Hello,

We run a shop and hire service for brass players. Travelling players and young beginners keep asking us for a pocket trumpet: a real B flat instrument at A = 440 with the usual three-valve fingering, but small enough for hand luggage. We expect to sell 500 a year and can pay about 600 euros each.

With its mouthpiece fitted, it must go into our case, which is 280 x 170 x 120 mm inside. Please keep it under 1.2 kg, because children will hold it up for an hour. The bell should be at least 70 mm across so that it carries in a room. We want the open notes within 35 cents of true, and enough adjustment to tune down a quarter-tone.

Supply a mouthpiece, free of lead where the lips touch. Players will also use their own, so the socket must take the small cornet shank: 9.4 mm at the mouth, taper 1:20.

The buttons should need 1 to 3 N over their whole travel, however the horn is held, and keep up with eight strokes a second. Excited players hit them with 50 N. The right little finger steadies the horn and may pull it toward the player with 40 N. Bells get knocked, so allow for 50 N sideways on the rim. Blowing pressure reaches 0.2 bar, and leaks spoil the response.

Breath leaves water inside. Players must be able to empty, oil and clean the horn without tools.

Your maker would be a small brass-instrument workshop with presses, lathes, milling, spinning, tube bending, grinding, torch work and buffing. It can also call on foundries, moulders, platers, laser cutters, spring makers and machining subcontractors.

Regards,
Purchasing

## Design

**What the brief fixes**

A B flat horn needs about 1,350 mm of air path from mouthpiece rim to bell. The three valves must add about 12.2, 5.9 and 18.9 per cent for two, one and three semitones. The loads are 50 N on a button, 40 N from the little finger, 50 N across the bell rim and 0.2 bar inside.

**Fitting 1,350 mm into the case**

1. *Two wraps, not one.* A single wrap has three runs and two bends. At the case's limits, with a 70 mm bell, it gives 840 + 1.14 x 129 = about 990 mm. That is 360 mm short, so the tube makes an extra loop between valves and bell.
2. *Valves in the middle.* Leadpipe, main slide and first-valve slide lie on the player's right. The second and third slides, the extra loop and the bell lie on the left. The air crosses valves 3, 2, 1, so it enters near the bell end and leaves near the player.

**Valves that are also the backbone**

3. *Pistons, not rotors.* Rotors need bearings and a linkage for each button, which the price doesn't favour. A piston is pushed directly, and its long casing gives the left hand something to hold.
4. *Three tubes, not a solid block.* A 70 x 20 x 107.5 mm brass block with three 17 mm bores weighs about 660 g. Three casings, 20 mm outside, weigh about 240 g. The block would take the horn to about 1.5 kg. The casings stand on 25 mm centres, joined by posts and short tubes.
5. *Stroke 16 mm.* Passages are 10.6 mm, and two openings on one through-port line stand 16 mm apart. That leaves up to 5.4 mm of sealing wall between them, and less where a passage slopes.
6. *Fit.* Only an oil film seals the piston. It is ground and plated to 16.985 mm for a 17 H6 bore: at least 0.015 mm of play, and about 0.04 at most.
7. *Spring.* The valve's weight helps the finger upright and resists it upside down. A 47 mm spring of 0.108 N/mm would double its force over the stroke, from 1.7 to 3.5 N, and with 0.6 N of valve reach 4.1 N upside down. So the spring is long and soft: stainless wire of 0.6 mm, 10 working coils, 71 mm free, about 0.041 N/mm. Squeezed 40 mm at rest and 56 mm pressed, it pushes with 1.65 and 2.31 N. It is 14.6 mm wide: its free length is then 5.1 times its mean diameter, and between flat seats a spring can buckle only from about 5.2. An aluminium stem keeps the valve to 53 g, or 0.52 N, where a brass one would make it 59 g. Upright, the mean net force of 1.46 N returns it in about √(2 x 0.016 x 0.053 / 1.46) = 34 ms, little more than half of the 62 ms available.
8. *Stops.* Felts land on the top cap at both ends of the stroke. A 50 N blow goes from button to felt to cap to casing, not into the spring. The felts are picked by thickness to line up the ports.

**Tuning and emptying with the same joints**

9. Each slide has two 11.96 mm legs in 12.0 mm tubes, sealed and held by stiff grease. The main legs stand 57.5 mm deep. A quarter-tone needs about 20 mm of draw, which leaves 37 mm engaged.
10. There is no outward stop, so every slide pulls out to empty water.

**Widening the bore cheaply**

11. Bent tapered tube needs special tooling for each bend. Instead, the loop changes from 12 mm to 15 mm tube in one turned ferrule, and a second cone leads to the bell's 18 mm entry. At the other end, a turned mouthpipe opens from 8.1 to 10.5 mm.

**A bell in two pieces**

12. A flare with its long stem is too deep to spin from one disc. The stem is wrapped from 0.5 mm sheet and the flare is spun. The flare's spigot lies 4 mm, or eight walls, inside the stem and is silver-brazed. An edge-to-edge weld in such thin brass risks porosity, because zinc boils off near the melting range.
13. The rim is rolled over 2.2 mm wire. For 50 N at the rim, the stem is worst at the front brace: 50 x 92 mm = 4.6 N m on 267 mm³, or 17 MPa. Annealed brass yields near 100.

**Making it, 500 a year**

- *Larger bends:* 70/30 brass tube, annealed, filled with pitch, bent to at least 1.3 diameters, balled out and stress-relieved against season cracking.
- *Tight bends (7.5 and 10 mm radius), braces, finger hook:* lost-wax cast brass. Tube would thin or tear at these radii.
- *Pistons:* shell and three curved passages cast in one, which saves brazing liners; then turned, ground and nickel-plated.
- *Casings and slide tubes:* 70/30 brass, turned. Casing bores are honed after soldering.
- *Caps, buttons, receiver, shank, mouthpipe:* free-cutting brass, turned.
- *Stems:* aluminium, turned, then anodised against corrosion where they touch brass.
- *Mouthpiece:* turned from lead-free 70/30 brass.
- *Springs and felts:* coiled and stamped to our sizes. Guide keys are nickel silver.
- One ferrule serves eight joints.

**Assembly, hottest joints first**

1. Silver-solder casings, posts and valve tubes in a jig. Hone the bores and ream the second slide's tubes.
2. Braze the bell's long seam, then its round seam. Only then roll the rim over its wire and soft-solder it.
3. Soft-solder the first slide's tubes, the loop, the third slide's tubes, the bell and braces, the main slide's tubes, entry bow, receiver, mouthpipe, leadpipe and hook.
4. Solder each slide with its legs standing in their own tubes, so that they lie parallel.
5. Wash out flux and buff the outside.
6. Fit bottom caps, springs, pistons with keys and stems, top caps and buttons.
7. Grease the slides, seat shank and mouthpiece, test for leaks and play.

**Check against the brief**

- *Case:* met; 235 x 145 x 107 mm with mouthpiece, in 280 x 170 x 120.
- *Mass:* met; 1.05 kg of the 1.2 allowed.
- *Bell:* met; 78.8 mm, where 70 is the least.
- *Open notes within 35 cents:* missed on the lowest, estimated 43 cents flat. The others are estimated within 31. All to be tested by playing. Before that, the taper of mouthpipe, ferrules and bell must be recalculated to raise the lowest note, which may cost new bell tooling.
- *Valve steps:* missed on low notes by estimate, to be tested by playing; loops of 174, 90 and 274 mm add 12.9, 6.7 and 20.3 per cent, all slightly long, and a slide can only lengthen them. Low notes with valves down are estimated 70 to 120 cents flat. All three loops must be sized again on the new taper for every fingering, not simply shortened: valves 1 and 3 together add 33.2 per cent where five semitones need 33.5, and all three add 39.9 where six need 41.4.
- *Tuning:* met; a quarter-tone needs 2.9 per cent, or 40 mm, which 20 mm of draw adds with 37 mm still engaged.
- *Button force:* not shown with oil; without its drag, 1.1 to 1.8 N upright, 1.7 to 2.3 N with the horn on its side, 2.2 to 2.8 N upside down. At 0.52 N of valve the spring must stay between 1.52 and 2.48 N, so its force may be 7 per cent out; it is ordered to within 5 at both lengths. That leaves 0.05 N upside down for the oil's drag, which is to be tested; if it takes more, the valve must be lighter and the spring softer.
- *Eight strokes a second:* met by calculation: even at 1 N, the least the button may need, the valve returns in √(2 x 0.016 x 0.053 / 1) = 41 ms of the 62 available; to be tested with oil.
- *50 N on a button:* the load path avoids the spring; felt squash to be tested.
- *40 N finger pull:* about 70 MPa where the hook leaves the tube, below the cast brass's yield of 80 to 120, depending on how it is cast; pull test to follow.
- *50 N on the rim:* stem 17 MPa; in direct pull the front brace's solder carries 142 N on 73 mm², or 2 MPa. Up-and-down knocks also bend that joint; this and denting of the rim are to be tested.
- *0.2 bar:* fixed joints are lapped or seated and soldered; piston leakage to be tested.
- *Socket:* met; 9.4 mm at 1:20.
- *Lead:* met at the lips. Other pieces in the air path contain lead.
- *No tools:* met for valves and slides; caps, buttons and slides come off by hand. The fixed loop has no slide: emptying it through the bell by turning the horn, and cleaning it with a flexible brush, are to be tested.
- *Price:* not costed; this must be done against the 600 euros before release. One-piece cast pistons, cones in ferrules and repeated parts serve it.

Weak spots still open: soldered spigots neck the 11 mm bore to 10.4 for 4 mm each, to keep a wall that can be cut. The bell narrows by 1.2 mm at its brazed lap. The new taper must allow for both. A slide short of grease can slip out, so each needs a stop that releases by hand.

Not yet in the model that follows, and all needed before release:
- the new taper
- the loops' new lengths
- the slides' stops

design.py (build123d, millimetres) builds the pieces and their assembly, and ends with product, the parts list, where each made piece names the folder of its shop programs. Its other words: bodies: what moves as one, the first standing still; joins: how the copies of a body hold; joints: a tree, each at 0 in the pose drawn; holds_by: the pair that keeps a setting, or hand, or load; loose: taken away before the rest moves; lifted: off the floor for this move; stops: copies that meet at the end of a range; springs: their two ends; order: each copy with the way it comes from, and how far; show: about six seconds of the product at work; comes_out: pulls right out; yearly: how many are made in a year; spec: the ratings, loads, sizes and flows of such a product. Part 1 of 2:

FILE: design.py
"""Pocket trumpet in B flat. X runs toward the bell, Y up the valves, Z to the player's right; POSE lays it on its left side."""
from math import acos, cos, degrees, hypot, radians, sin, tan

from build123d import *


X, Y, Z = Vector(1, 0, 0), Vector(0, 1, 0), Vector(0, 0, 1)

# Tubing
TUBE, BORE, LONG_BORE, TIGHT_BORE = 12, 11, 11.2, 10.8  # the leadpipe has a thinner wall, the entry bow and the tail a thicker one
LAP, LAP_PLAY = 4, 0.1  # depth of a soldered socket, and its play on the diameter
LAP_BORE = TUBE + LAP_PLAY
SLEEVE, SLEEVE_BORE, BEAD = 13.2, 12, 14.4
LEG, LEG_BORE, LEG_TIP, LEAD_IN = 11.96, 11.2, 11.82, 0.5  # inner slide legs, ground from 12 x 0.4 tube
KNUCKLE, KNUCKLE_R = 13, 7.5  # bends under 1.3 diameters are lost-wax cast with a wall of 1
SPIGOT_BORE, SPIGOT_CONE = 10.4, 0.5  # a cut spigot keeps a wall of 0.8; a cone behind its shoulder leads into it
PORT_SEAT, SEAT_FLOOR, HORNS = 13.25, 9.2, 7  # each knuckle is let into a flat seat; its floor and a stub's blank end from the casing's axis
FERRULE, MAIN_FERRULE = 8, 11
SOLDER, SOLDER_PLAY = 0.02, 0.05  # under a saddle, which is filed to fit in the soldering jig; round a peg

# Valves: heights from the bottom caps' face, angles from the bell's direction toward the left side
PITCH, STROKE = 25, 16
VALVE_X = {1: -PITCH, 2: 0, 3: PITCH}
CASING, CASING_BORE, CASING_FOOT, CASING_TOP = 20, 17, 3.5, 111
CAP, CAP_NECK, CAP_TOP, STEM_HOLE, DRAIN = 22.5, 12, 123, 7, 5
CAP_PITCH, CAP_DEPTH, RELIEF, CAP_HOLLOW = 0.5, 4.5, 1.5, (10, 9)  # M20 x 0.5; the hollow in the top cap's neck
KNURL_D, KNURL_Z, KNURL_TEETH, KNURL_DEPTH = 22, (-1.5, 0.9), 90, 0.2
LOOP_Y, SKEW = (37, 57), 30
INLET_Y, OUTLET_Y, ARCH_Y = 49, 46, {1: 39, 2: 44}  # the arch ahead of valve 1, and of valve 2
LOOP_ANGLE = {1: -125, 2: 90, 3: 73}
# The through ports, lower first, as (angle, height)
PORTS = {1: ((-SKEW, ARCH_Y[1]), (180 - SKEW, OUTLET_Y)),
         2: ((SKEW - 180, ARCH_Y[1]), (-SKEW, ARCH_Y[2])),
         3: ((SKEW - 180, ARCH_Y[2]), (-SKEW, INLET_Y))}
# Each passage is an arc from port to port by this point: straight through, lower port to loop, upper port to loop
KNEES = {1: ((0.3, 0.7, 41.9), (0.4, -2.1, 54.4), (-2.1, -0.4, 67.5)),
         2: ((-0.1, -2.1, 41.5), (-1.6, 1.5, 53.1), (1, 0.5, 66.5)),
         3: ((0.9, -2.1, 45.3), (-1.9, 1, 57.4), (2.1, 0.4, 69.3))}
PASSAGE, LINER, DRILL_POINT = 10.6, 12.7, 118  # a passage inside and outside
FELT, FELT_D, FELT_HOLE = 2, 14, 6.3  # it grips the stem; picked by thickness to line the ports up
PISTON_PLAY = 0.015  # the least on the diameter: the bore is honed H6 and the piston ground h6
PISTON, PLATE, PISTON_BORE, PISTON_FOOT, PISTON_TOP = CASING_BORE - PISTON_PLAY, 0.005, 15.4, 29, CASING_TOP - FELT  # across its nickel plate, which is this thick
PISTON_DECK, PISTON_BOSS, PISTON_MOUTH, VENT, VENT_R = 1.2, (7, 5), 9.5, 2.5, 5.6  # its top wall, the boss under it, its openings below and above
VENT_DEPTH = 3.5  # each vent runs out to the edge in a slot this deep, so that air and oil pass the key and its felt
MARK, MARK_DEPTH, MARK_Y, MARK_STEP = 0.5, 0.15, 104, 1.5  # one, two or three rings tell the pistons apart
KEY, KEY_D, KEY_THICK, KEY_TIP, KEY_HOLE, KEY_RELIEF, KEY_PLAY = 2, 14, 2, 9.1, 4.2, 1.5, 0.05  # the guide: a washer with a square nose
KEY_Y = PISTON_TOP - KEY_THICK
SLOT_FLOOR, SLOT_END, SLOT_RELIEF = 9.2, KEY_Y - STROKE - FELT, (18.6, 1.5)  # it ends in a groove, a whole felt below the key's lowest place
SPRING, SPRING_WIRE, SPRING_COILS, SPRING_FREE = 14.6, 0.6, 10, 71  # the button takes 1.1 N at rest and 1.8 N pressed if held upright, 2.2 and 2.8 N upside down
SPRING_SEAT, SPRING_FOOT, SPRING_TOP, SPRING_LEAD = 15.2, 1, 32, 1.5  # both seats open in a cone this deep
STEM, STEM_STUD, BUTTON_STUD = 6.5, (4, 8), (3, 8)  # M4 x 8 and M3 x 8
COARSE, RUN_OUT = {3: 0.5, 4: 0.7}, 1.5  # pitches; the tap goes this far past a stud
STEM_MOUTH = (4, 3.5)  # clears the plain part of the button's stud
BUTTON_Y = CAP_TOP + STROKE + FELT  # floor of the felt's recess
STEM_LENGTH = BUTTON_Y - PISTON_TOP
BUTTON_FLATS, BUTTON_LIP, BUTTON_RECESS, BUTTON_EDGE, BUTTON_HIGH = 17, 15.6, 1.5, 2.2, 3.6
SPACER, SPACER_Y, SPACER_SEAT = 6, (18.5, 85), 0.5

# Right side: leadpipe, main slide, first slide
RIGHT, LEAD_Y, MAIN_Y = 25, 100, (18.5, 75.5)
MAIN_X, MAIN_TUBE, BOW_R = 34, 62, 18
LEAD_R, LEAD_BOW_X, ENTRY_BOW_X = 31.5, 42.5, 46.5
FIRST_TUBE, CROOK_R, CROOK_END = 30, (LOOP_Y[1] - LOOP_Y[0]) / 2, 1
RECEIVER_X, RECEIVER, RECEIVER_TAPER = -46, 35, 20
RECEIVER_SOCKET, LEAD_SOCKET = 12, 1.5  # the mouthpipe stands this deep in the receiver, and the leadpipe over it under the bead
MOUTHPIPE, MOUTHPIPE_TAPER, MOUTHPIPE_END = 64, 25, 10.5  # the leadpipe's narrow, tapering start, turned and soldered into it and the receiver
TAPER, SOCKET, TENON, TENON_LENGTH = 1 / 20, 9.4, 11.2, 18  # SOCKET: the small cornet mouthpiece receiver of pocket cornets, 9.4 at 1:20
STAND_OFF = 1.5  # each taper runs on this far outside its socket, so that it wedges before a shoulder lands
SHANK, SHANK_BORE, COLLAR, COLLAR_LENGTH, LUG_TWIST = 44, 8.1, 12.4, 8, 18
MOUTHPIECE, MOUTHPIECE_OUT, RIM, CUP, CUP_DEPTH, CUP_FLOOR, THROAT = 49, 25.5, 25.5, 16.5, 14, 6, 3.7
BACKBORE = ((4.1, 19), (4.55, 22), (5, 25), (5.5, 28))  # drilled steps (diameter, from) lead into the bored taper
KNOB_BALL, KNOB_FOOT, KNOB_HIGH, PAD = 6, 6.5, 7.6, 8
PEG, LUG_PEG, PEG_LENGTH = 3, 5, 1

# Left side: second and third slides, tail, bell
SECOND_MOUTH, SECOND_LAP, SECOND_COLLAR = 25, 2.5, 14  # its legs stand in the crook itself, which leaves the length to the tubes
STUB, ELBOW_SPLAY, ELBOW_RUN, ELBOW_END, THIRD_TUBE, THIRD_R = 18.5, 65, 3.3, 3, 40, 16
TAIL_Y, TAIL_Z, TAIL_BOW_X, TAIL_JOINT_X = (18.5, 79.5), -19, 49.5, -3  # its upper run is soldered to the bell
RETURN_X = -59  # the tail's first bend
TAIL_FERRULE, TAIL_FERRULE_X, TAIL_CONE = 16.2, (-16, 3), 8
BELL_BOW, BELL_BOW_BORE, BELL_BOW_R, BELL_BOW_X = 15, 14.2, 29, -60  # the tail widens in the cones of its two ferrules, not along its bends
BELL_Y, BELL_Z, BELL_X, BELL_WALL = 99, -27, -50.5, 0.5
BELL_NECK, BELL_SEAM = (15, 9), (105, 14.8)  # the stem's ends, as (length, inside radius)
BELL_SLOPE = (BELL_SEAM[1] - BELL_NECK[1]) / (BELL_SEAM[0] - BELL_NECK[0])
BELL_STEP_R, BELL_GAP = 1, 0.1  # the flare steps down to a spigot that is brazed into the stem: inside radius of the step, gap for the filler
FLARE = ((132, 19.1), (147, 23.1), (157, 27.6), (164, 32.6))  # (length, inside radius)
BELL_LENGTH, RIM_R, RIM_WIRE, RIM_ROLL = 169.5, 37.8, 2.2, 285

# Braces are cast in one with their feet
FOOT, POST, POST_BEAD = 1, 5, 6.4
GATE_SPOT, GATE_DEPTH = 4.2, 0.1  # the gate under a foot is drilled away
ROUND_FOOT, CASING_FOOT_D, LOZENGE = 10.5, 12, (15, 10)
TUBE_BRACE_X, TAIL_BRACE_X = -11, -4
# Finger hook about the lead bow's centre: (x, y, half thickness, half width)
HOOK = ((30.3, 23.1, 1.3, 2.2), (25.4, 28.5, 1.6, 2.9), (18.7, 33.2, 1.7, 3), (11.1, 37, 2.1, 3), (3.5, 41.5, 2.3, 2.8),
        (-2.8, 49, 2.2, 2.4), (-4.2, 57, 2.1, 2.2), (-2.4, 63.5, 2, 2.1), (1.2, 66.8, 1.7, 1.8), (5.4, 66.6, 1.2, 1.3), (9, 64.4, 0.7, 0.7))


def radial(angle):
    return Vector(cos(radians(angle)), 0, -sin(radians(angle)))


def route(start, heading, *moves):
    """A tube's centre line: a number is a straight, (radius, angle, toward) a bend."""
    at, edges = Vector(start), []
    for move in moves:
        if isinstance(move, tuple):
            radius, angle, toward = move
            side = (toward - heading * heading.dot(toward)).normalized()
            edges.append(Edge.make_tangent_arc(at, heading, at + (heading * sin(radians(angle)) + side * (1 - cos(radians(angle)))) * radius))
        else:
            edges.append(Edge.make_line(at, at + heading * move))
        at, heading = edges[-1] @ 1, edges[-1] % 1
    return Wire(edges)


def from_casing(angle, reach, *moves):
    """A knuckle's centre line about the casing's axis, straight out to reach."""
    return route(radial(angle) * CASING / 4, radial(angle), reach - CASING / 4, *moves)


def hairpin(start, heading, run, across, back):
    return route(start, heading, run, (across.length / 2, 180, across), back)


def bow(heading, run, radius, across, back):
    return route((0, 0, 0), heading, run, (radius, 90, across), across.length - 2 * radius, (radius, 90, -heading), back)


def ends(path):
    return Plane(path @ 0, z_dir=-(path % 0)), Plane(path @ 1, z_dir=path % 1)


def port(valve, height):
    return Vector(VALVE_X[valve], height, 0)


# Centre lines, each about its own piece's origin, and where they end
PORT_PATH = from_casing(-SKEW, CASING / 2, (KNUCKLE_R, SKEW, X), 0.5)
ARCH_REACH = PITCH / 2 / cos(radians(SKEW)) - KNUCKLE_R * tan(radians(SKEW))
ARCH_PATH = from_casing(-SKEW, ARCH_REACH, (KNUCKLE_R, 2 * SKEW, -Z), ARCH_REACH - CASING / 4)
FIRST_WAY, THIRD_WAY = radial(LOOP_ANGLE[1]), radial(LOOP_ANGLE[3])
FIRST_REACH = (RIGHT - KNUCKLE_R * (1 - FIRST_WAY.X)) / FIRST_WAY.Z
FIRST_PATH = from_casing(LOOP_ANGLE[1], FIRST_REACH, (KNUCKLE_R, -LOOP_ANGLE[1], X), 0.5)
ELBOW_TURN = degrees(acos(-THIRD_WAY.X * cos(radians(ELBOW_SPLAY))))
ELBOW_PATHS = [route((0, 0, 0), THIRD_WAY, 0.5, (KNUCKLE_R, ELBOW_SPLAY, side), ELBOW_RUN, (KNUCKLE_R, ELBOW_TURN, -X), ELBOW_END) for side in (-Y, Y)]
CROOK_PATH, SECOND_PATH = (hairpin(Vector(-end, -CROOK_R), X, end, Y * 2 * CROOK_R, end) for end in (CROOK_END, SECOND_LAP))
PADS = [Plane((CROOK_R, 0, side * PAD), z_dir=Z * side) for side in (1, -1)]

INLET = port(3, INLET_Y) + PORT_PATH @ 1
OUTLET = port(1, OUTLET_Y) - PORT_PATH @ 1
MAIN = [Vector(MAIN_X, y, RIGHT) for y in MAIN_Y]
FIRST = [port(1, y) + FIRST_PATH @ 1 for y in LOOP_Y]
SECOND = [port(2, y) - Z * SECOND_MOUTH for y in LOOP_Y]
ELBOWS = [port(3, y) + THIRD_WAY * (STUB + FERRULE) for y in LOOP_Y]
THIRD = [at + path @ 1 for at, path in zip(ELBOWS, ELBOW_PATHS)]
RECEIVER_AT, BELL_AT = Vector(RECEIVER_X, LEAD_Y, RIGHT), Vector(BELL_X, BELL_Y, BELL_Z)
LEAD_AT, ENTRY_AT = RECEIVER_AT + X * (RECEIVER - LEAD_SOCKET), MAIN[1] - X * LAP
TAIL_AT, BELL_BOW_AT = OUTLET - X * LAP, Vector(TAIL_JOINT_X - TAIL_CONE, TAIL_Y[0], TAIL_Z)
TAIL_BRACE_AT = Vector(TAIL_BRACE_X, TAIL_Y[0], TAIL_Z)


def across(a, b):
    return Vector(0, b.Y - a.Y, b.Z - a.Z)


RETURN = across(OUTLET, Vector(0, TAIL_Y[1], TAIL_Z))
LEAD_PATH = bow(X, LEAD_BOW_X - LEAD_AT.X, LEAD_R, across(LEAD_AT, MAIN[0]), LEAD_BOW_X - MAIN_X + LAP)
MAIN_PATH = bow(-X, LAP + 0.5, BOW_R, across(*MAIN), LAP + 0.5)
THIRD_PATH = bow(-X, LAP, THIRD_R, across(*THIRD), LAP)
ENTRY_PATH = hairpin((0, 0, 0), X, ENTRY_BOW_X - ENTRY_AT.X, across(ENTRY_AT, INLET), ENTRY_BOW_X - INLET.X - LAP)
TAIL_PATH = route((0, 0, 0), -X, TAIL_AT.X - RETURN_X, (RETURN.length / 2, 180, RETURN), TAIL_BOW_X - RETURN_X,
                  ((TAIL_Y[1] - TAIL_Y[0]) / 2, 180, -Y), TAIL_BOW_X - TAIL_JOINT_X)
BELL_BOW_PATH = bow(-X, BELL_BOW_AT.X - BELL_BOW_X, BELL_BOW_R, across(BELL_BOW_AT, BELL_AT), BELL_X + LAP - BELL_BOW_X)


def rod(path, d, bore=0):
    with BuildPart() as part:
        with BuildSketch(Plane(path @ 0, z_dir=path % 0)):
            Circle(d / 2)
            if bore:
                Circle(bore / 2, mode=Mode.SUBTRACT)
        sweep(path=path)
    return part.part


def ring(d, bore, length):
    with BuildPart() as part:
        with BuildSketch():
            Circle(d / 2)
            Circle(bore / 2, mode=Mode.SUBTRACT)
        extrude(amount=length)
    return part.part


def turned(*corners):
    """A body about Z from its section's corners: (radius, z), or (radius, z, fillet)."""
    with BuildPart() as part:
        with BuildSketch(Plane.XZ) as section:
            Polygon(*[c[:2] for c in corners], align=None)
            for r, z, size in (c for c in corners if len(c) == 3):
                fillet(section.vertices().sort_by_distance((r, z))[0], size)
        revolve(axis=Axis.Z)
    return part.part


def point(d):
    return d / 2 / tan(radians(DRILL_POINT / 2))


def drilling(d, length):
    """A drilled hole: full size from z = 0 upward, its point below."""
    return turned((0, -point(d)), (d / 2, 0), (d / 2, length), (0, length))


def bead(r, z, top):
    """The corners of a ring, 2 wide, that stands on radius r from z on."""
    return (r, z), (top, z + 0.5, 0.6), (top, z + 1.5, 0.6), (r, z + 2)


def casing_body(way, x=0):
    """What a knuckle sits on: a casing along Y, and the floor of the seat that looks that way."""
    floor = Plane(X * x + way * (SEAT_FLOOR + SOLDER), z_dir=way)
    return Solid.make_cylinder(CASING / 2 + SOLDER, 2 * CASING, Plane((x, -CASING, 0), x_dir=-way, z_dir=Y)).split(floor, Keep.BOTTOM)


def spigot(length=LAP):
    """The end that goes into a sleeve, from its shoulder at z = 0."""
    return turned((BORE / 2, -SPIGOT_CONE), (TUBE / 2, -SPIGOT_CONE), (TUBE / 2, length), (SPIGOT_BORE / 2, length), (SPIGOT_BORE / 2, 0))


def knuckle(path, spigots=(1,), casings=(0,)):
    """A cast bend with saddles that are let into casings and spigots that go into sleeves."""
    with BuildPart() as part:
        add(rod(path, KNUCKLE, BORE))
        for end in spigots:
            add(ends(path)[end] * spigot())
        for x, end in zip(casings, ends(path)):
            add(casing_body(-end.z_dir, x), mode=Mode.SUBTRACT)
    return part.part


def coped(body):
    """A straight tube along Z, cut to sit on a casing along Y."""
    with BuildPart() as part:
        add(body)
        add(casing_body(Z), mode=Mode.SUBTRACT)
    return part.part


def make_port_knuckle():
    return knuckle(PORT_PATH)


def arch_gate(height):
    with BuildPart() as part:
        with BuildSketch(Pos(ARCH_PATH @ 0.5 + Z * (KNUCKLE / 2 - 0.5))):
            Ellipse(2.5, 1.6)
        extrude(amount=0.5 + height)
    return part.part


def make_arch():
    with BuildPart() as part:
        add(knuckle(ARCH_PATH, (), (0, PITCH)))
        add(arch_gate(0.1))  # the gate's pad
    return part.part


def make_first_knuckle():
    return knuckle(FIRST_PATH)


def third_stub_body():
    return turned((BORE / 2, HORNS), (KNUCKLE / 2, HORNS), (KNUCKLE / 2, STUB), (TUBE / 2, STUB), (TUBE / 2, STUB + LAP),
                  (SPIGOT_BORE / 2, STUB + LAP), (SPIGOT_BORE / 2, STUB), (BORE / 2, STUB - SPIGOT_CONE))


def make_third_stub():
    return coped(third_stub_body())


def make_lower_elbow():
    return knuckle(ELBOW_PATHS[0], (0, 1), ())


def make_upper_elbow():
    return knuckle(ELBOW_PATHS[1], (0, 1), ())


def second_tube_body():
    return Pos(0, 0, HORNS) * ring(SLEEVE, SLEEVE_BORE, SECOND_MOUTH - HORNS)


def make_second_tube():
    return coped(second_tube_body())


def knob_pad(place):
    return Solid.make_cylinder(KNOB_FOOT / 2, PAD, place.offset(-PAD))


def crook(body, path, pads):
    with BuildPart() as part:
        add([knob_pad(place) for place in pads])
        add(rod(path, KNUCKLE - 1), mode=Mode.SUBTRACT)
        add(body)
        add([place.offset(-PEG_LENGTH) * drilling(PEG, PEG_LENGTH) for place in pads], mode=Mode.SUBTRACT)
    return part.part


def make_crook():
    return crook(knuckle(CROOK_PATH, (0, 1), ()), CROOK_PATH, PADS[:1])


def make_second_crook():  # with a knob on each side, so that it is drawn straight
    with BuildPart() as part:
        add(rod(SECOND_PATH, KNUCKLE, BORE))
        for end in ends(SECOND_PATH):
            add(end.offset(-SECOND_LAP) * ring(SECOND_COLLAR, LAP_BORE, SECOND_LAP))
            add(Solid.make_cylinder(LAP_BORE / 2, SECOND_LAP, end.offset(-SECOND_LAP)), mode=Mode.SUBTRACT)
    return crook(part.part, SECOND_PATH, PADS)


def make_mouthpipe():
    r, bore = (LONG_BORE - LAP_PLAY) / 2, SHANK_BORE / 2
    return turned((bore, 0), (r, 0), (r, MOUTHPIPE), (MOUTHPIPE_END / 2, MOUTHPIPE), (bore, MOUTHPIPE - MOUTHPIPE_TAPER))


def make_leadpipe():
    return rod(LEAD_PATH, TUBE, LONG_BORE)


def make_main_bow():
    return rod(MAIN_PATH, TUBE, BORE)


def make_entry_bow():
    return rod(ENTRY_PATH, TUBE, TIGHT_BORE)


def make_third_bow():
    return rod(THIRD_PATH, TUBE, BORE)


def make_tail():
    return rod(TAIL_PATH, TUBE, TIGHT_BORE)


def make_bell_bow():
    return rod(BELL_BOW_PATH, BELL_BOW, BELL_BOW_BORE)


def sleeve(length, bore=SLEEVE_BORE):
    """An outer slide tube or a ferrule, with a bead and a soldered socket at z = 0."""
    r, step = SLEEVE / 2, [(bore / 2, LAP), (LAP_BORE / 2, LAP)] * (bore < LAP_BORE)
    return turned((LAP_BORE / 2, 0), *bead(r, 0, BEAD / 2), (r, length - 0.15), (r - 0.15, length), (bore / 2, length), *step)


def make_main_tube():
    return sleeve(MAIN_TUBE)


def make_first_tube():
    return sleeve(FIRST_TUBE)


def make_third_tube():
    return sleeve(THIRD_TUBE)


def make_ferrule():
    return sleeve(FERRULE, LAP_BORE)


def make_main_ferrule():
    return sleeve(MAIN_FERRULE, LAP_BORE)


# How deep the inner legs stand in their tubes, 0.5 short of the fixed end, and their whole length from the bow that they butt on
DEEP = {name: length - 0.5 for name, length in dict(main=MAIN_TUBE - LAP, first=FIRST_TUBE - LAP, second=SECOND_MOUTH - SEAT_FLOOR, third=THIRD_TUBE - LAP).items()}
LEGS = {name: DEEP[name] + lap for name, lap in dict(main=MAIN_FERRULE - LAP, first=FERRULE - LAP, second=SECOND_LAP, third=FERRULE - LAP).items()}


def leg_outside(name):
    return (LEG / 2, 0), (LEG / 2, LEGS[name] - LEAD_IN), (LEG_TIP / 2, LEGS[name])


def leg(name):
    return turned(*leg_outside(name), (LEG_BORE / 2, LEGS[name]), (LEG_BORE / 2, 0))


def make_main_leg():
    return leg("main")


def make_first_leg():
    return leg("first")


def make_second_leg():
    return leg("second")


def make_third_leg():
    return leg("third")


def make_tail_ferrule():
    r, step, length = TAIL_FERRULE / 2, TAIL_FERRULE_X[1] - TAIL_JOINT_X, TAIL_FERRULE_X[1] - TAIL_FERRULE_X[0]
    wide = (BELL_BOW + LAP_PLAY) / 2
    return turned((LAP_BORE / 2, 0), (r - 0.8, 0), (r, 0.8, 1), (r, length - 0.25), (r - 0.25, length), (wide, length), (wide, step + TAIL_CONE),
                  (BELL_BOW_BORE / 2, step + TAIL_CONE), (BORE / 2, step), (LAP_BORE / 2, step))

def make_receiver():
    r, seat, step = SLEEVE / 2, RECEIVER - RECEIVER_SOCKET, RECEIVER - LEAD_SOCKET
    return turned((TENON / 2, 0), *bead(r, 0, BEAD / 2), *bead(r, RECEIVER - 2, BEAD / 2), (LAP_BORE / 2, RECEIVER), (LAP_BORE / 2, step),
                  (LONG_BORE / 2, step), (LONG_BORE / 2, seat), (SHANK_BORE / 2, seat), (SHANK_BORE / 2, RECEIVER_TAPER), ((TENON - RECEIVER_TAPER * TAPER) / 2, RECEIVER_TAPER))

def make_shank():
    """From the socket's mouth at z = 0. It stands in line with the leadpipe."""
    c, body, tip, seat = COLLAR / 2, TENON / 2, SHANK + TENON_LENGTH, (SOCKET - SHANK_BORE) / TAPER
    shoulder = SHANK - STAND_OFF
    with BuildPart() as part:
        add(turned((SOCKET / 2, 0), (c - 0.4, 0), (c, 0.4), *bead(c, COLLAR_LENGTH - 2, c + 0.3)[:3], (body, COLLAR_LENGTH + 0.5),
                   (body, shoulder - 15), (c, shoulder - 14.2, 1), (c, shoulder - 0.7, 1), (body + STAND_OFF * TAPER / 2, shoulder), (body - TENON_LENGTH * TAPER / 2, tip),
                   (SHANK_BORE / 2, tip), (SHANK_BORE / 2, seat)))
        with Locations(*LUGS):
            Hole(LUG_PEG / 2, PEG_LENGTH)
    return part.part


LUGS = [Plane((side * COLLAR / 2, 0, 3.3), z_dir=(side, 0, 0)) for side in (1, -1)]


def make_mouthpiece():  # from the rim at z = 0
    rim, sizes = RIM / 2, (THROAT, *[d for d, _ in BACKBORE])
    steps = [corner for small, (d, z) in zip(sizes, BACKBORE) for corner in ((small / 2, z - point(d - small)), (d / 2, z))]
    tip, shoulder = (SOCKET - (MOUTHPIECE - MOUTHPIECE_OUT) * TAPER) / 2, MOUTHPIECE_OUT - STAND_OFF
    return turned((CUP / 2, 0, 1), (rim, 0, 2), (rim, 3.6, 1.2), (9.3, 5.2, 2), (8, 12), (7.7, 12.3), (7.9, 12.8), (7.7, 14.6, 2), (6.1, 16.4), (6.1, 17),
                  (6.7, 17.8, 0.8), (6.4, 19.6, 1.5), (5.5, 20.7), (5.3, shoulder - 0.7), ((SOCKET + STAND_OFF * TAPER) / 2, shoulder), (tip, MOUTHPIECE),
                  (tip - 0.3, MOUTHPIECE), *steps[::-1], (THROAT / 2, CUP_DEPTH + point(CUP_FLOOR - THROAT)), (CUP_FLOOR / 2, CUP_DEPTH), (7.5, 9.8, 7))


def ball_knob(hole):
    centre, waist, peg = KNOB_HIGH - KNOB_BALL / 2, 2.1, (hole - SOLDER_PLAY) / 2
    with BuildPart() as part:
        add(turned((0, -PEG_LENGTH), (peg, -PEG_LENGTH), (peg, 0), (KNOB_FOOT / 2, 0), (KNOB_FOOT / 2, 0.9, 0.6), (waist, 1.6, 0.5), (waist, centre), (0, centre)))
        with Locations((0, 0, centre)):
            Sphere(KNOB_BALL / 2)
    return part.part


def make_knob():
    return ball_knob(PEG)


def make_lug():
    return ball_knob(LUG_PEG)


HOOK_WAY = Vector(HOOK[2][:2]).normalized()
HOOK_GATE = Plane(HOOK_WAY * (LEAD_R + TUBE / 2 + GATE_DEPTH), z_dir=-HOOK_WAY)


def hook_body():
    spine = Edge.make_spline([Vector(x, y) for x, y, *_ in HOOK], parameters=list(range(len(HOOK))))
    with BuildPart() as part:
        for x, y, thick, wide in HOOK:
            with BuildSketch(Plane((x, y), x_dir=Z, z_dir=spine.tangent_at(Vector(x, y)))):
                Ellipse(wide, thick)
        loft()
    return part.part


def make_hook():
    with BuildPart() as part:
        add(hook_body())
        Torus(LEAD_R, TUBE / 2 + SOLDER, mode=Mode.SUBTRACT)
        add(HOOK_GATE * drilling(GATE_SPOT, 1), mode=Mode.SUBTRACT)
    return part.part


def bell_radius(length):
    """Inside, along the straight cone."""
    return BELL_NECK[1] + (length - BELL_NECK[0]) * BELL_SLOPE


def make_bell_ferrule():
    neck, socket = BELL_NECK[0], (BELL_BOW + LAP_PLAY) / 2
    lap = [(bell_radius(z) + BELL_WALL + LAP_PLAY / 2, z) for z in (neck + LAP, neck)]
    r = lap[0][0] + 0.6
    return turned((socket, 0), (TAIL_FERRULE / 2, 0), (TAIL_FERRULE / 2, LAP), (r, neck - 1, 3), (r, neck + LAP), *lap, BELL_NECK[::-1], (BELL_BOW_BORE / 2, LAP), (socket, LAP))


def make_bell_stem():  # wrapped round a mandrel; its long edges are thinned, lapped, brazed and planished to one wall, so the lap is not drawn
    (start, small), (end, large) = BELL_NECK, BELL_SEAM
    return turned((small, start), (small + BELL_WALL, start), (large + BELL_WALL, end), (large, end))


def bell_spigot():
    """The inside of the flare's small end, as (radius, length): a cone that lies in the stem, and the step up to the stem's own bore."""
    along, step = Vector(BELL_SLOPE, 1).normalized(), BELL_WALL + BELL_GAP
    angle = degrees(acos(1 - step / (2 * BELL_STEP_R + BELL_WALL)))
    tip = Vector(BELL_SEAM[::-1]) - along * LAP - along.cross(Z) * step
    return route(tip, along, LAP, (BELL_STEP_R + BELL_WALL, angle, X), (BELL_STEP_R, angle, -X))


def bell_mandrel():
    """The flare's inside, as (radius, length), from the spigot's step up to where the bead begins."""
    rim = Vector(RIM_R, BELL_LENGTH - RIM_WIRE / 2 - BELL_WALL) + Vector(-0.6, 0.8) * (RIM_WIRE / 2 + BELL_WALL)
    return Edge.make_spline([bell_spigot() @ 1, *[Vector(r, z) for z, r in FLARE], rim], tangents=[Vector(BELL_SLOPE, 1), Vector(0.8, 0.6)])


def bell(lip):
    """The wall round the spigot and the mandrel, run on by the lip."""
    neck, flare, outside = bell_spigot(), bell_mandrel(), lambda edge, t: edge @ t + (edge % t).cross(Z) * BELL_WALL
    with BuildPart() as part:
        with BuildSketch(Plane.XZ):
            with BuildLine():
                add([*neck.edges(), flare, lip])
                Line(neck @ 0, outside(neck, 0))
                Spline([outside(flare, k / 24) for k in range(25)])
                for edge in (*neck.edges(), lip):
                    if edge.geom_type == GeomType.LINE:
                        Line(outside(edge, 0), outside(edge, 1))
                    else:
                        ThreePointArc([outside(edge, t) for t in (0, 0.5, 1)])
                Line(outside(lip, 1), lip @ 1)
            make_face()
        revolve(axis=Axis.Z)
    return part.part


def make_bell():
    flare = bell_mandrel()
    return bell(route(flare @ 1, flare % 1, (RIM_WIRE / 2 + BELL_WALL, RIM_ROLL, X)).edge())


def make_rim_wire():
    with BuildPart() as part:
        Torus(RIM_R, RIM_WIRE / 2)
    return part.part


def foot(size):
    with BuildSketch() as sketch:
        if size == LOZENGE:
            Polygon((size[0] / 2 + 1, 0), (0, size[1] / 2 + 0.5), (-size[0] / 2 - 1, 0), (0, -size[1] / 2 - 0.5), align=None)
            fillet(sketch.vertices(), 2)
        else:
            Circle(size / 2)
    return sketch.sketch


def host(r, slope=0):
    """What a foot sits on, along X."""
    return Rot(0, 90, 0) * turned((0, -20), (r - 20 * slope, -20), (r + 20 * slope, 20), (0, 20))


def seats(near, far, span, feet, slope=0):
    """Each foot of a brace: its place, its outline, and the radius and slope of its host, which lies across if it is a casing."""
    return (Pos(), foot(feet[0]), near / 2, slope), (Pos(0, 0, span) * Rot(180, 0, 90 * (far == CASING)), foot(feet[1]).rotate(Axis.Z, 90 * (far == CASING)), far / 2, 0)


def brace(near, far, span, *more):
    """A post along Z between two feet; near and far are the diameters that it joins, span is between their axes."""
    with BuildPart() as part:
        Cylinder(POST / 2, span, align=(Align.CENTER, Align.CENTER, Align.MIN))
        with Locations((0, 0, (span + (near - far) / 2) / 2)):
            Sphere(POST_BEAD / 2)
        for place, outline, r, slope in seats(near, far, span, *more):
            add(place * (Solid.extrude(outline.face(), Z * span) & host(r + FOOT + SOLDER, slope)))
        for place, outline, r, slope in seats(near, far, span, *more):
            add(place * host(r + SOLDER, slope), mode=Mode.SUBTRACT)
        add(Pos(0, 0, span - far / 2 - GATE_DEPTH) * drilling(GATE_SPOT, 1), mode=Mode.SUBTRACT)
    return part.part


def bell_brace(valve):
    return 2 * (bell_radius(VALVE_X[valve] - BELL_X) + BELL_WALL), CASING, -BELL_Z, (ROUND_FOOT, ROUND_FOOT), BELL_SLOPE


BRACES = {"Slide brace": (SLEEVE, CASING, RIGHT, (ROUND_FOOT, CASING_FOOT_D)),
          "Receiver brace": (SLEEVE, CASING, RIGHT, (LOZENGE, LOZENGE)),
          "Leadpipe brace": (TUBE, CASING, RIGHT, (LOZENGE, LOZENGE)),
          "Tube brace": (SLEEVE, SLEEVE, LOOP_Y[0] - MAIN_Y[0], (ROUND_FOOT, ROUND_FOOT)),
          "Tail brace": (TAIL_FERRULE, SLEEVE, across(TAIL_BRACE_AT, THIRD[0]).length, (ROUND_FOOT, ROUND_FOOT)),
          "Front bell brace": bell_brace(3),
          "Rear bell brace": bell_brace(1)}


def make_slide_brace():
    return brace(*BRACES["Slide brace"])


def make_receiver_brace():
    return brace(*BRACES["Receiver brace"])


def make_leadpipe_brace():
    return brace(*BRACES["Leadpipe brace"])


def make_tube_brace():
    return brace(*BRACES["Tube brace"])


def make_tail_brace():
    return brace(*BRACES["Tail brace"])


def make_front_bell_brace():
    return brace(*BRACES["Front bell brace"])


def make_rear_bell_brace():
    return brace(*BRACES["Rear bell brace"])


def on_valve(d, angle, height):
    """A place on a casing or piston, in its own frame, looking outward."""
    out = Vector(cos(radians(angle)), sin(radians(angle)))
    return Plane(out * d / 2 + Z * height, z_dir=out)


def casing_ports(valve):
    return [on_valve(CASING, *p) for p in (*PORTS[valve], *[(LOOP_ANGLE[valve], y) for y in LOOP_Y])]


def spacer_seats(valve):
    return [on_valve(CASING, angle, y) for angle, other in ((0, valve + 1), (180, valve - 1)) if other in VALVE_X for y in SPACER_Y]


def casing_tube():
    r, bore, (groove, wide) = CASING / 2, CASING_BORE / 2, SLOT_RELIEF
    return turned((bore, CASING_FOOT), (r - 0.35, CASING_FOOT), (r, CASING_FOOT + 0.35), (r, CASING_TOP - 0.35), (r - 0.35, CASING_TOP), (bore, CASING_TOP),
                  (bore, SLOT_END + wide), (groove / 2, SLOT_END + wide), (groove / 2, SLOT_END), (bore, SLOT_END))


def casing(valve):
    with BuildPart() as part:
        add(casing_tube())
        with Locations(*casing_ports(valve)):
            CounterBoreHole(BORE / 2, PORT_SEAT / 2, CASING / 2 - SEAT_FLOOR, CASING / 4)
        with Locations(*spacer_seats(valve)):
            Hole(SPACER / 2, SPACER_SEAT)
        with Locations((0, 0, SLOT_END)):  # guide slot
            Box(SLOT_FLOOR, KEY, CASING_TOP - SLOT_END, align=(Align.MIN, Align.CENTER, Align.MIN), mode=Mode.SUBTRACT)
    return part.part


def make_first_casing():
    return casing(1)


def make_second_casing():
    return casing(2)


def make_third_casing():
    return casing(3)


def passages(valve, d):
    """Three rings that cross the piston as it stands up: one joins the through ports, two wait one stroke above their ports."""
    low, high = PORTS[valve]
    pairs = [(low, high)] + [((angle, y + STROKE), (LOOP_ANGLE[valve], loop + STROKE)) for (angle, y), loop in zip((low, high), LOOP_Y)]
    arcs = [Edge.make_three_point_arc(on_valve(CASING_BORE, *a).origin, knee, on_valve(CASING_BORE, *b).origin) for (a, b), knee in zip(pairs, KNEES[valve])]
    return [Solid.make_torus(arc.radius, d / 2, Plane(arc.arc_center, x_dir=arc.arc_center - arc @ 0.5, z_dir=arc.normal())) for arc in arcs]


def piston_body():
    r, seat, recess = PISTON / 2 - PLATE, SPRING_SEAT / 2, (KEY_D + KEY_PLAY) / 2
    return turned((0, SPRING_TOP), (seat, SPRING_TOP), (seat, PISTON_FOOT + SPRING_LEAD), (r - 0.45, PISTON_FOOT), (r - 0.2, PISTON_FOOT), (r, PISTON_FOOT + 0.4),
                  (r, PISTON_TOP), (recess, PISTON_TOP), (recess, KEY_Y), (0, KEY_Y))


def piston_hollow(valve):
    """The room round the passages, open through the spring's seat and two vents."""
    r, mouth, boss, deck = PISTON_BORE / 2, PISTON_MOUTH / 2, PISTON_BOSS[0] / 2, KEY_Y - PISTON_DECK
    with BuildPart() as part:
        add(turned((0, PISTON_FOOT), (mouth, PISTON_FOOT), (mouth, SPRING_TOP + PISTON_DECK), (r, SPRING_TOP + PISTON_DECK, 0.6), (r, deck, 0.6), (boss, deck, 0.6),
                   (boss, deck - PISTON_BOSS[1]), (0, deck - PISTON_BOSS[1])))
        with Locations(*[(0, side * VENT_R, KEY_Y) for side in (1, -1)]):
            Cylinder(VENT / 2, 2 * KEY_THICK)
        add(passages(valve, LINER), mode=Mode.SUBTRACT)
    return part.solids().sort_by(SortBy.VOLUME)[-1]


def tapped(d, length):
    """The hole below z = 0 for a stud of that size."""
    core, thread = d - COARSE[d], length + RUN_OUT
    return turned((0, 0), (d / 2, 0), (d / 2, -thread), (core / 2, -thread), (core / 2, -thread - 2), (0, -thread - 2 - point(core)))


def piston(valve):  # a hollow shell with three curved liners, cast in one in place of brazing them in
    with BuildPart() as part:
        add(piston_body())
        add(piston_hollow(valve), mode=Mode.SUBTRACT)
        add(passages(valve, PASSAGE), mode=Mode.SUBTRACT)
        with Locations((0, 0, KEY_Y)):
            Hole(STEM_STUD[0] / 2, STEM_STUD[1])
            Box(PISTON, KEY, KEY_THICK, align=(Align.MIN, Align.CENTER, Align.MIN), mode=Mode.SUBTRACT)
        with Locations((0, 0, PISTON_TOP)), PolarLocations(VENT_R, 2, start_angle=90):
            Box(PISTON, VENT, VENT_DEPTH, align=(Align.MIN, Align.CENTER, Align.MAX), mode=Mode.SUBTRACT)
        with Locations(*[(0, 0, MARK_Y - k * MARK_STEP) for k in range(valve)]):
            add(ring(CASING, PISTON - 2 * MARK_DEPTH, MARK), mode=Mode.SUBTRACT)
    return part.part


def make_first_piston():
    return piston(1)


def make_second_piston():
    return piston(2)


def make_third_piston():
    return piston(3)


def make_key():
    """It lies in the piston's top under the stem's shoulder; its nose passes a notch in the rim and runs in the casing's slot."""
    with BuildPart() as part:
        with BuildSketch():
            Circle(KEY_D / 2)
            Rectangle(KEY_TIP, KEY - KEY_PLAY, align=(Align.MIN, Align.CENTER))
            with Locations(*[(KEY_D / 2, side * (KEY - KEY_PLAY + KEY_RELIEF) / 2) for side in (1, -1)]):
                SlotCenterToCenter(KEY_RELIEF, KEY_RELIEF, mode=Mode.SUBTRACT)
            Circle(KEY_HOLE / 2, mode=Mode.SUBTRACT)
        extrude(amount=KEY_THICK)
    return part.part


def make_spring():
    return ring(SPRING, SPRING - 2 * SPRING_WIRE, SPRING_TOP - SPRING_FOOT)


def make_felt():
    return ring(FELT_D, FELT_HOLE, FELT)


def root(d):
    return d / 2 - 0.65 * COARSE[d]


def stud(d, length):
    """The corners of the chamfered tip of a stud below z = 0."""
    return (0, -length), (root(d), -length), (d / 2, d / 2 - root(d) - length)


def make_stem():
    top, size = STEM_LENGTH, STEM_STUD[0]
    with BuildPart() as part:
        add(turned(*stud(*STEM_STUD), (size / 2, -RELIEF), (root(size), -RELIEF), (root(size), 0), (STEM / 2, 0), (STEM / 2, top - 0.2), (STEM / 2 - 0.2, top), (0, top)))
        add(Pos(0, 0, top) * tapped(*BUTTON_STUD), mode=Mode.SUBTRACT)
        with Locations((0, 0, top)):
            Hole(STEM_MOUTH[0] / 2, STEM_MOUTH[1])
    return part.part


def button_body():
    lip, edge = BUTTON_LIP / 2, BUTTON_FLATS / 2 / cos(radians(22.5)) + 0.2
    return turned(*stud(*BUTTON_STUD), (BUTTON_STUD[0] / 2, 0), (FELT_D / 2, 0), (FELT_D / 2, -BUTTON_RECESS), (lip, -BUTTON_RECESS), (lip, -0.6), (edge, 0.2), (edge, BUTTON_EDGE - 0.4),
                  (lip + 0.4, BUTTON_EDGE + 0.2), (lip + 0.2, BUTTON_HIGH, 0.8), (0, BUTTON_HIGH))


def make_button():
    with BuildPart() as part:
        add(button_body())
        with BuildSketch():
            RegularPolygon(BUTTON_FLATS / 2, 8, major_radius=False, rotation=22.5)
        extrude(amount=BUTTON_Y, both=True, mode=Mode.INTERSECT)
    return part.part


def cap_skirt():
    """From the floor that seats on the casing (z = 0): thread with its relief, mouth, plain ring, knurled band."""
    r, knurl, thread = CAP / 2, KNURL_D / 2, CASING / 2
    return ((thread + 0.05, 0), (thread + 0.05, RELIEF), (thread, RELIEF), (thread, CAP_DEPTH), (r, CAP_DEPTH, 0.7), (r, 2.4, 0.8), (knurl - 0.25, 1.7), (knurl - 0.25, 1.2),
            (knurl, KNURL_Z[1]), (knurl, KNURL_Z[0]), (knurl - 0.4, KNURL_Z[0] - 0.4))


def bottom_cap_body():
    seat = SPRING_FOOT - CASING_FOOT
    return turned(*cap_skirt(), (10.3, -2.5), (6, -CASING_FOOT, 25), (DRAIN / 2, -CASING_FOOT), (DRAIN / 2, seat), (SPRING_SEAT / 2, seat), (SPRING_SEAT / 2, -SPRING_LEAD), (CASING_BORE / 2, 0))


def top_cap_body():
    top, neck, hole, (hollow, depth) = CASING_TOP - CAP_TOP, CAP_NECK / 2, STEM_HOLE / 2, CAP_HOLLOW
    return turned(*cap_skirt(), (9.8, -2.1), (9.4, -3.6, 1), (neck, -4.6, 1.5), (neck, top, 0.6), (hole, top), (hole, -depth), (hollow / 2, -depth), (hollow / 2, 0))


def knurled(body):
    with BuildPart() as part:
        add(body)
        with BuildSketch(Plane.XY.offset(KNURL_Z[0] - 0.4)):
            with PolarLocations(KNURL_D / 2, KNURL_TEETH):
                Rectangle(KNURL_DEPTH * 2**0.5, KNURL_DEPTH * 2**0.5, rotation=45)
        extrude(amount=KNURL_Z[1] - KNURL_Z[0] + 0.8, mode=Mode.SUBTRACT)
    return part.part


def make_bottom_cap():
    return knurled(bottom_cap_body())


def make_top_cap():
    return knurled(top_cap_body())


def make_spacer():
    r, half = (SPACER - SOLDER_PLAY) / 2, (PITCH - CASING) / 2 + SPACER_SEAT
    side = [(0, half), (r, half), (r, half - 1.5), (r - 0.6, half - 2.3)]
    return turned(*side, *[(x, -z) for x, z in side[::-1]])


def toward(at, way, x_dir=None):
    return Plane(at, x_dir=x_dir, z_dir=way).location


def valve_at(valve, height=0):
    return toward(port(valve, height), Y, X)


HEEL = THIRD[0] - X * (THIRD_TUBE + FERRULE + THIRD_R)
TOE = BELL_AT + Vector(BELL_LENGTH - RIM_WIRE / 2 - BELL_WALL, 0, -RIM_R)
SPAN = hypot(TOE.X - HEEL.X, TOE.Z - HEEL.Z)
TILT = degrees(acos((TOE.X - HEEL.X) / SPAN) - (TUBE / 2 - RIM_WIRE / 2 - BELL_WALL) / SPAN)
POSE = Pos(0, 0, TUBE / 2 - (Rot(0, -TILT, 0) * Pos(HEEL)).position.Z) * Rot(0, -TILT, 0)

if __name__ == "__main__":
    spacer, arch, port_knuckle, first_knuckle, stub = make_spacer(), make_arch(), make_port_knuckle(), make_first_knuckle(), make_third_stub()

    main_tube, first_tube, second_tube, third_tube = make_main_tube(), make_first_tube(), make_second_tube(), make_third_tube()
    main_leg, first_leg, second_leg, third_leg = make_main_leg(), make_first_leg(), make_second_leg(), make_third_leg()
    ferrule, main_ferrule, knob = make_ferrule(), make_main_ferrule(), make_knob()
    slide_brace, tube_brace, key, spring, felt = make_slide_brace(), make_tube_brace(), make_key(), make_spring(), make_felt()

    stem, button, top_cap, bottom_cap = make_stem(), make_button(), make_top_cap(), make_bottom_cap()
    main_end = [at - X * (MAIN_TUBE + MAIN_FERRULE) for at in MAIN]
    first_end = [at + X * (FIRST_TUBE + FERRULE) for at in FIRST]
    third_end = [at - X * (THIRD_TUBE + FERRULE) for at in THIRD]
    crooks = Pos(first_end[0] + Vector(CROOK_END, CROOK_R)), toward(SECOND[0] + Vector(0, CROOK_R, -SECOND_LAP), X, -Z)
    shank = toward(RECEIVER_AT - X * SHANK, X, Y) * Rot(0, 0, LUG_TWIST)
    assembly = Compound(children=[
        valve_at(1) * make_first_casing(),  # First casing-1
        valve_at(2) * make_second_casing(),  # Second casing-1
        valve_at(3) * make_third_casing(),  # Third casing-1
        *[toward(port(n, y) + X * PITCH / 2, X) * spacer for n in ARCH_Y for y in SPACER_Y],  # Spacer
        *[Pos(port(n, y)) * arch for n, y in ARCH_Y.items()],  # Arch
        Pos(port(3, INLET_Y)) * port_knuckle,  # Port knuckle-1
        Pos(port(1, OUTLET_Y)) * Rot(0, 180, 0) * port_knuckle,  # Port knuckle-2
        *[Pos(port(1, y)) * first_knuckle for y in LOOP_Y],  # First knuckle
        *[toward(port(2, y), -Z, X) * second_tube for y in LOOP_Y],  # Second tube
        *[toward(port(3, y), THIRD_WAY, Y.cross(THIRD_WAY)) * stub for y in LOOP_Y],  # Third stub
        Pos(ELBOWS[0]) * make_lower_elbow(),  # Lower elbow-1
        Pos(ELBOWS[1]) * make_upper_elbow(),  # Upper elbow-1
        *[toward(at, -X) * main_tube for at in MAIN],  # Main tube
        *[toward(at, X) * first_tube for at in FIRST],  # First tube
        *[toward(at, -X) * third_tube for at in THIRD],  # Third tube
        *[toward(at, -X) * ferrule for at in first_end],  # Ferrule
        *[toward(at, X) * ferrule for at in third_end],  # Ferrule
        *[toward(at, -THIRD_WAY) * ferrule for at in ELBOWS],  # Ferrule
        toward(INLET, X) * ferrule,  # Ferrule-7
        toward(OUTLET, -X) * ferrule,  # Ferrule-8
        *[toward(at, X) * main_ferrule for at in main_end],  # Main ferrule
        *[toward(at + X * LAP, X) * main_leg for at in main_end],  # Main leg
        *[toward(at - X * LAP, -X) * first_leg for at in first_end],  # First leg
        *[toward(at - Z * SECOND_LAP, Z) * second_leg for at in SECOND],  # Second leg
        *[toward(at + X * LAP, X) * third_leg for at in third_end],  # Third leg
        Pos(main_end[0] + X * LAP) * make_main_bow(),  # Main bow-1
        Pos(third_end[0] + X * LAP) * make_third_bow(),  # Third bow-1
        crooks[0] * make_crook(),  # Crook-1
        crooks[1] * make_second_crook(),  # Second crook-1
        crooks[0] * PADS[0].location * knob,  # Knob-1
        *[crooks[1] * place.location * knob for place in PADS],  # Knob
        *[shank * place.location * make_lug() for place in LUGS],  # Lug
        Pos(LEAD_AT) * make_leadpipe(),  # Leadpipe-1
        toward(RECEIVER_AT + X * (RECEIVER - RECEIVER_SOCKET), X) * make_mouthpipe(),  # Mouthpipe-1
        Pos(ENTRY_AT) * make_entry_bow(),  # Entry bow-1
        toward(RECEIVER_AT, X) * make_receiver(),  # Receiver-1
        shank * make_shank(),  # Shank-1
        shank * Pos(0, 0, -MOUTHPIECE_OUT) * make_mouthpiece(),  # Mouthpiece-1
        Pos(LEAD_BOW_X, LEAD_Y - LEAD_R, RIGHT) * make_hook(),  # Hook-1
        Pos(TAIL_AT) * make_tail(),  # Tail-1
        toward((TAIL_FERRULE_X[1], TAIL_Y[0], TAIL_Z), -X) * make_tail_ferrule(),  # Tail ferrule-1
        Pos(BELL_BOW_AT) * make_bell_bow(),  # Bell bow-1
        toward(BELL_AT, X) * make_bell_ferrule(),  # Bell ferrule-1
        toward(BELL_AT, X, -Z) * make_bell_stem(),  # Bell stem-1
        toward(BELL_AT, X) * make_bell(),  # Bell-1
        toward(TOE + Z * RIM_R, X) * make_rim_wire(),  # Rim wire-1
        *[toward(port(2, y) + Z * RIGHT, -Z, X) * slide_brace for y in MAIN_Y],  # Slide brace
        *[toward((TUBE_BRACE_X, y, RIGHT), way, X) * tube_brace for y, way in zip(MAIN_Y, (Y, -Y))],  # Tube brace
        toward(port(1, LEAD_Y) + Z * RIGHT, -Z, X) * make_receiver_brace(),  # Receiver brace-1
        toward(port(3, LEAD_Y) + Z * RIGHT, -Z, X) * make_leadpipe_brace(),  # Leadpipe brace-1
        toward(TAIL_BRACE_AT, across(TAIL_BRACE_AT, THIRD[0]), X) * make_tail_brace(),  # Tail brace-1
        Pos(port(3, BELL_Y) + Z * BELL_Z) * make_front_bell_brace(),  # Front bell brace-1
        Pos(port(1, BELL_Y) + Z * BELL_Z) * make_rear_bell_brace(),  # Rear bell brace-1
        valve_at(1) * make_first_piston(),  # First piston-1
        valve_at(2) * make_second_piston(),  # Second piston-1
        valve_at(3) * make_third_piston(),  # Third piston-1
        *[valve_at(n, KEY_Y) * key for n in VALVE_X],  # Key
        *[valve_at(n, SPRING_FOOT) * spring for n in VALVE_X],  # Spring
        *[valve_at(n, PISTON_TOP) * stem for n in VALVE_X],  # Stem
        *[valve_at(n, y) * felt for y in (PISTON_TOP, BUTTON_Y - FELT) for n in VALVE_X],  # Felt
        *[valve_at(n, BUTTON_Y) * button for n in VALVE_X],  # Button
        *[toward(port(n, CASING_TOP), -Y) * top_cap for n in VALVE_X],  # Top cap
        *[valve_at(n, CASING_FOOT) * bottom_cap for n in VALVE_X],  # Bottom cap
    ]).locate(POSE)


def at(place):
    return list((POSE * Pos(place)).position)


def way(direction):
    return list(direction.rotate(Axis.Y, -TILT))


def pieces(material, *names, finish="polished brass", **more):
    return {name: {"folder": name.lower().replace(" ", "_"), "material": material, "finish": finish, **more} for name in names}


def thread(male, d, start, end):
    return {"male": male, "d": d, "pitch": COARSE.get(d, CAP_PITCH), "from": [0, 0, start], "to": [0, 0, end]}


def copies(name, *numbers):
    return [f"{name}-{n}" for n in numbers]


def soldered(*chain):
    return [[a, b, "solder"] for a, b in zip(chain, chain[1:])]


def put(names, direction, travel=30):
    return {"put": [names] if isinstance(names, str) else names, "from": way(direction), "travel": travel}


def group(name, first, *steps):
    return {"group": name, "steps": [{"put": [first]}, *steps]}


NAME = {1: "First", 2: "Second", 3: "Third"}
CASINGS, PISTONS = ({n: f"{name} {part}-1" for n, name in NAME.items()} for part in ("casing", "piston"))
# Each slide: its bend, its ferrules, the way it draws out, where it starts
SLIDES = {"Main": ("Main bow-1", copies("Main ferrule", 1, 2), -X, MAIN[0]), "First": ("Crook-1", copies("Ferrule", 1, 2), X, FIRST[0]),
          "Second": ("Second crook-1", [], -Z, SECOND[0]), "Third": ("Third bow-1", copies("Ferrule", 3, 4), -X, THIRD[0])}
KNOBS = {"First": {"Knob-1": Z}, "Second": {"Knob-2": X, "Knob-3": -X}}
DRAW = {name: DEEP[name.lower()] - 2 for name in SLIDES}  # past this a slide is being taken out
LUG_WAY = Y.rotate(Axis.X, LUG_TWIST)

product = {
    "name": "Pocket trumpet",
    "yearly": 500,
    "pieces": {
        # Bows are annealed, bent full of pitch and balled out round; they and the bell are then stress-relieved for an hour at 275 C, against season cracking.
        **pieces("brass C260", "Leadpipe", "Main bow", "Entry bow", "Third bow", "Tail", "Bell bow", "Rim wire", "Tail ferrule", "Ferrule", "Main ferrule",
                 "Main tube", "First tube", "Third tube", "Main leg", "First leg", "Second leg", "Third leg",
                 "Second tube", "Third stub", "Bell ferrule", "Bell stem"),
        **pieces("brass C260", "Bell", set=True),
        **pieces("brass C260", "First casing", "Second casing", "Third casing",
                 threads=[thread(True, CASING, CASING_FOOT, CASING_FOOT + CAP_DEPTH), thread(True, CASING, CASING_TOP, CASING_TOP - CAP_DEPTH)]),
        **pieces("brass CC754S", "Arch", "Port knuckle", "First knuckle", "Lower elbow", "Upper elbow", "Crook", "Second crook", "Hook", *BRACES),
        **pieces("brass C360", "Spacer", "Knob", "Lug", "Receiver", "Shank", "Mouthpipe"),
        **pieces("brass C260", "Mouthpiece"),  # free of lead, for the lips
        **pieces("brass C360", "Top cap", "Bottom cap", threads=[thread(False, CASING, CAP_DEPTH, 0)]),
        **pieces("aluminium 6061", "Stem", threads=[thread(True, STEM_STUD[0], -STEM_STUD[1], 0),
                                                    thread(False, BUTTON_STUD[0], STEM_LENGTH - STEM_MOUTH[1], STEM_LENGTH - BUTTON_STUD[1] - RUN_OUT)], finish="anodised aluminium"),
        **pieces("brass C360", "Button", threads=[thread(True, BUTTON_STUD[0], -BUTTON_STUD[1], 0)]),
        **pieces("brass CC754S", "First piston", "Second piston", "Third piston", finish="nickel", threads=[thread(False, STEM_STUD[0], KEY_Y, KEY_Y - PISTON_DECK - PISTON_BOSS[1])]),
        **pieces("nickel silver", "Key", finish="nickel silver"),
        **pieces("stainless steel 304", "Spring", finish="stainless steel"),
        **pieces("felt", "Felt", finish="#efe6cf felt"),
    },
    "bodies": {
        "horn": [CASINGS[2]],
        **{f"valve {n}": [PISTONS[n], f"Key-{n}", f"Stem-{n}", f"Button-{n}", *copies("Felt", n, n + 3)] for n in NAME},
        **{f"{name.lower()} slide": [bend, *ferrules, *copies(f"{name} leg", 1, 2), *KNOBS.get(name, ())] for name, (bend, ferrules, *_) in SLIDES.items()},
        "shank": ["Shank-1", *copies("Lug", 1, 2)],
        "mouthpiece": ["Mouthpiece-1"],
    },
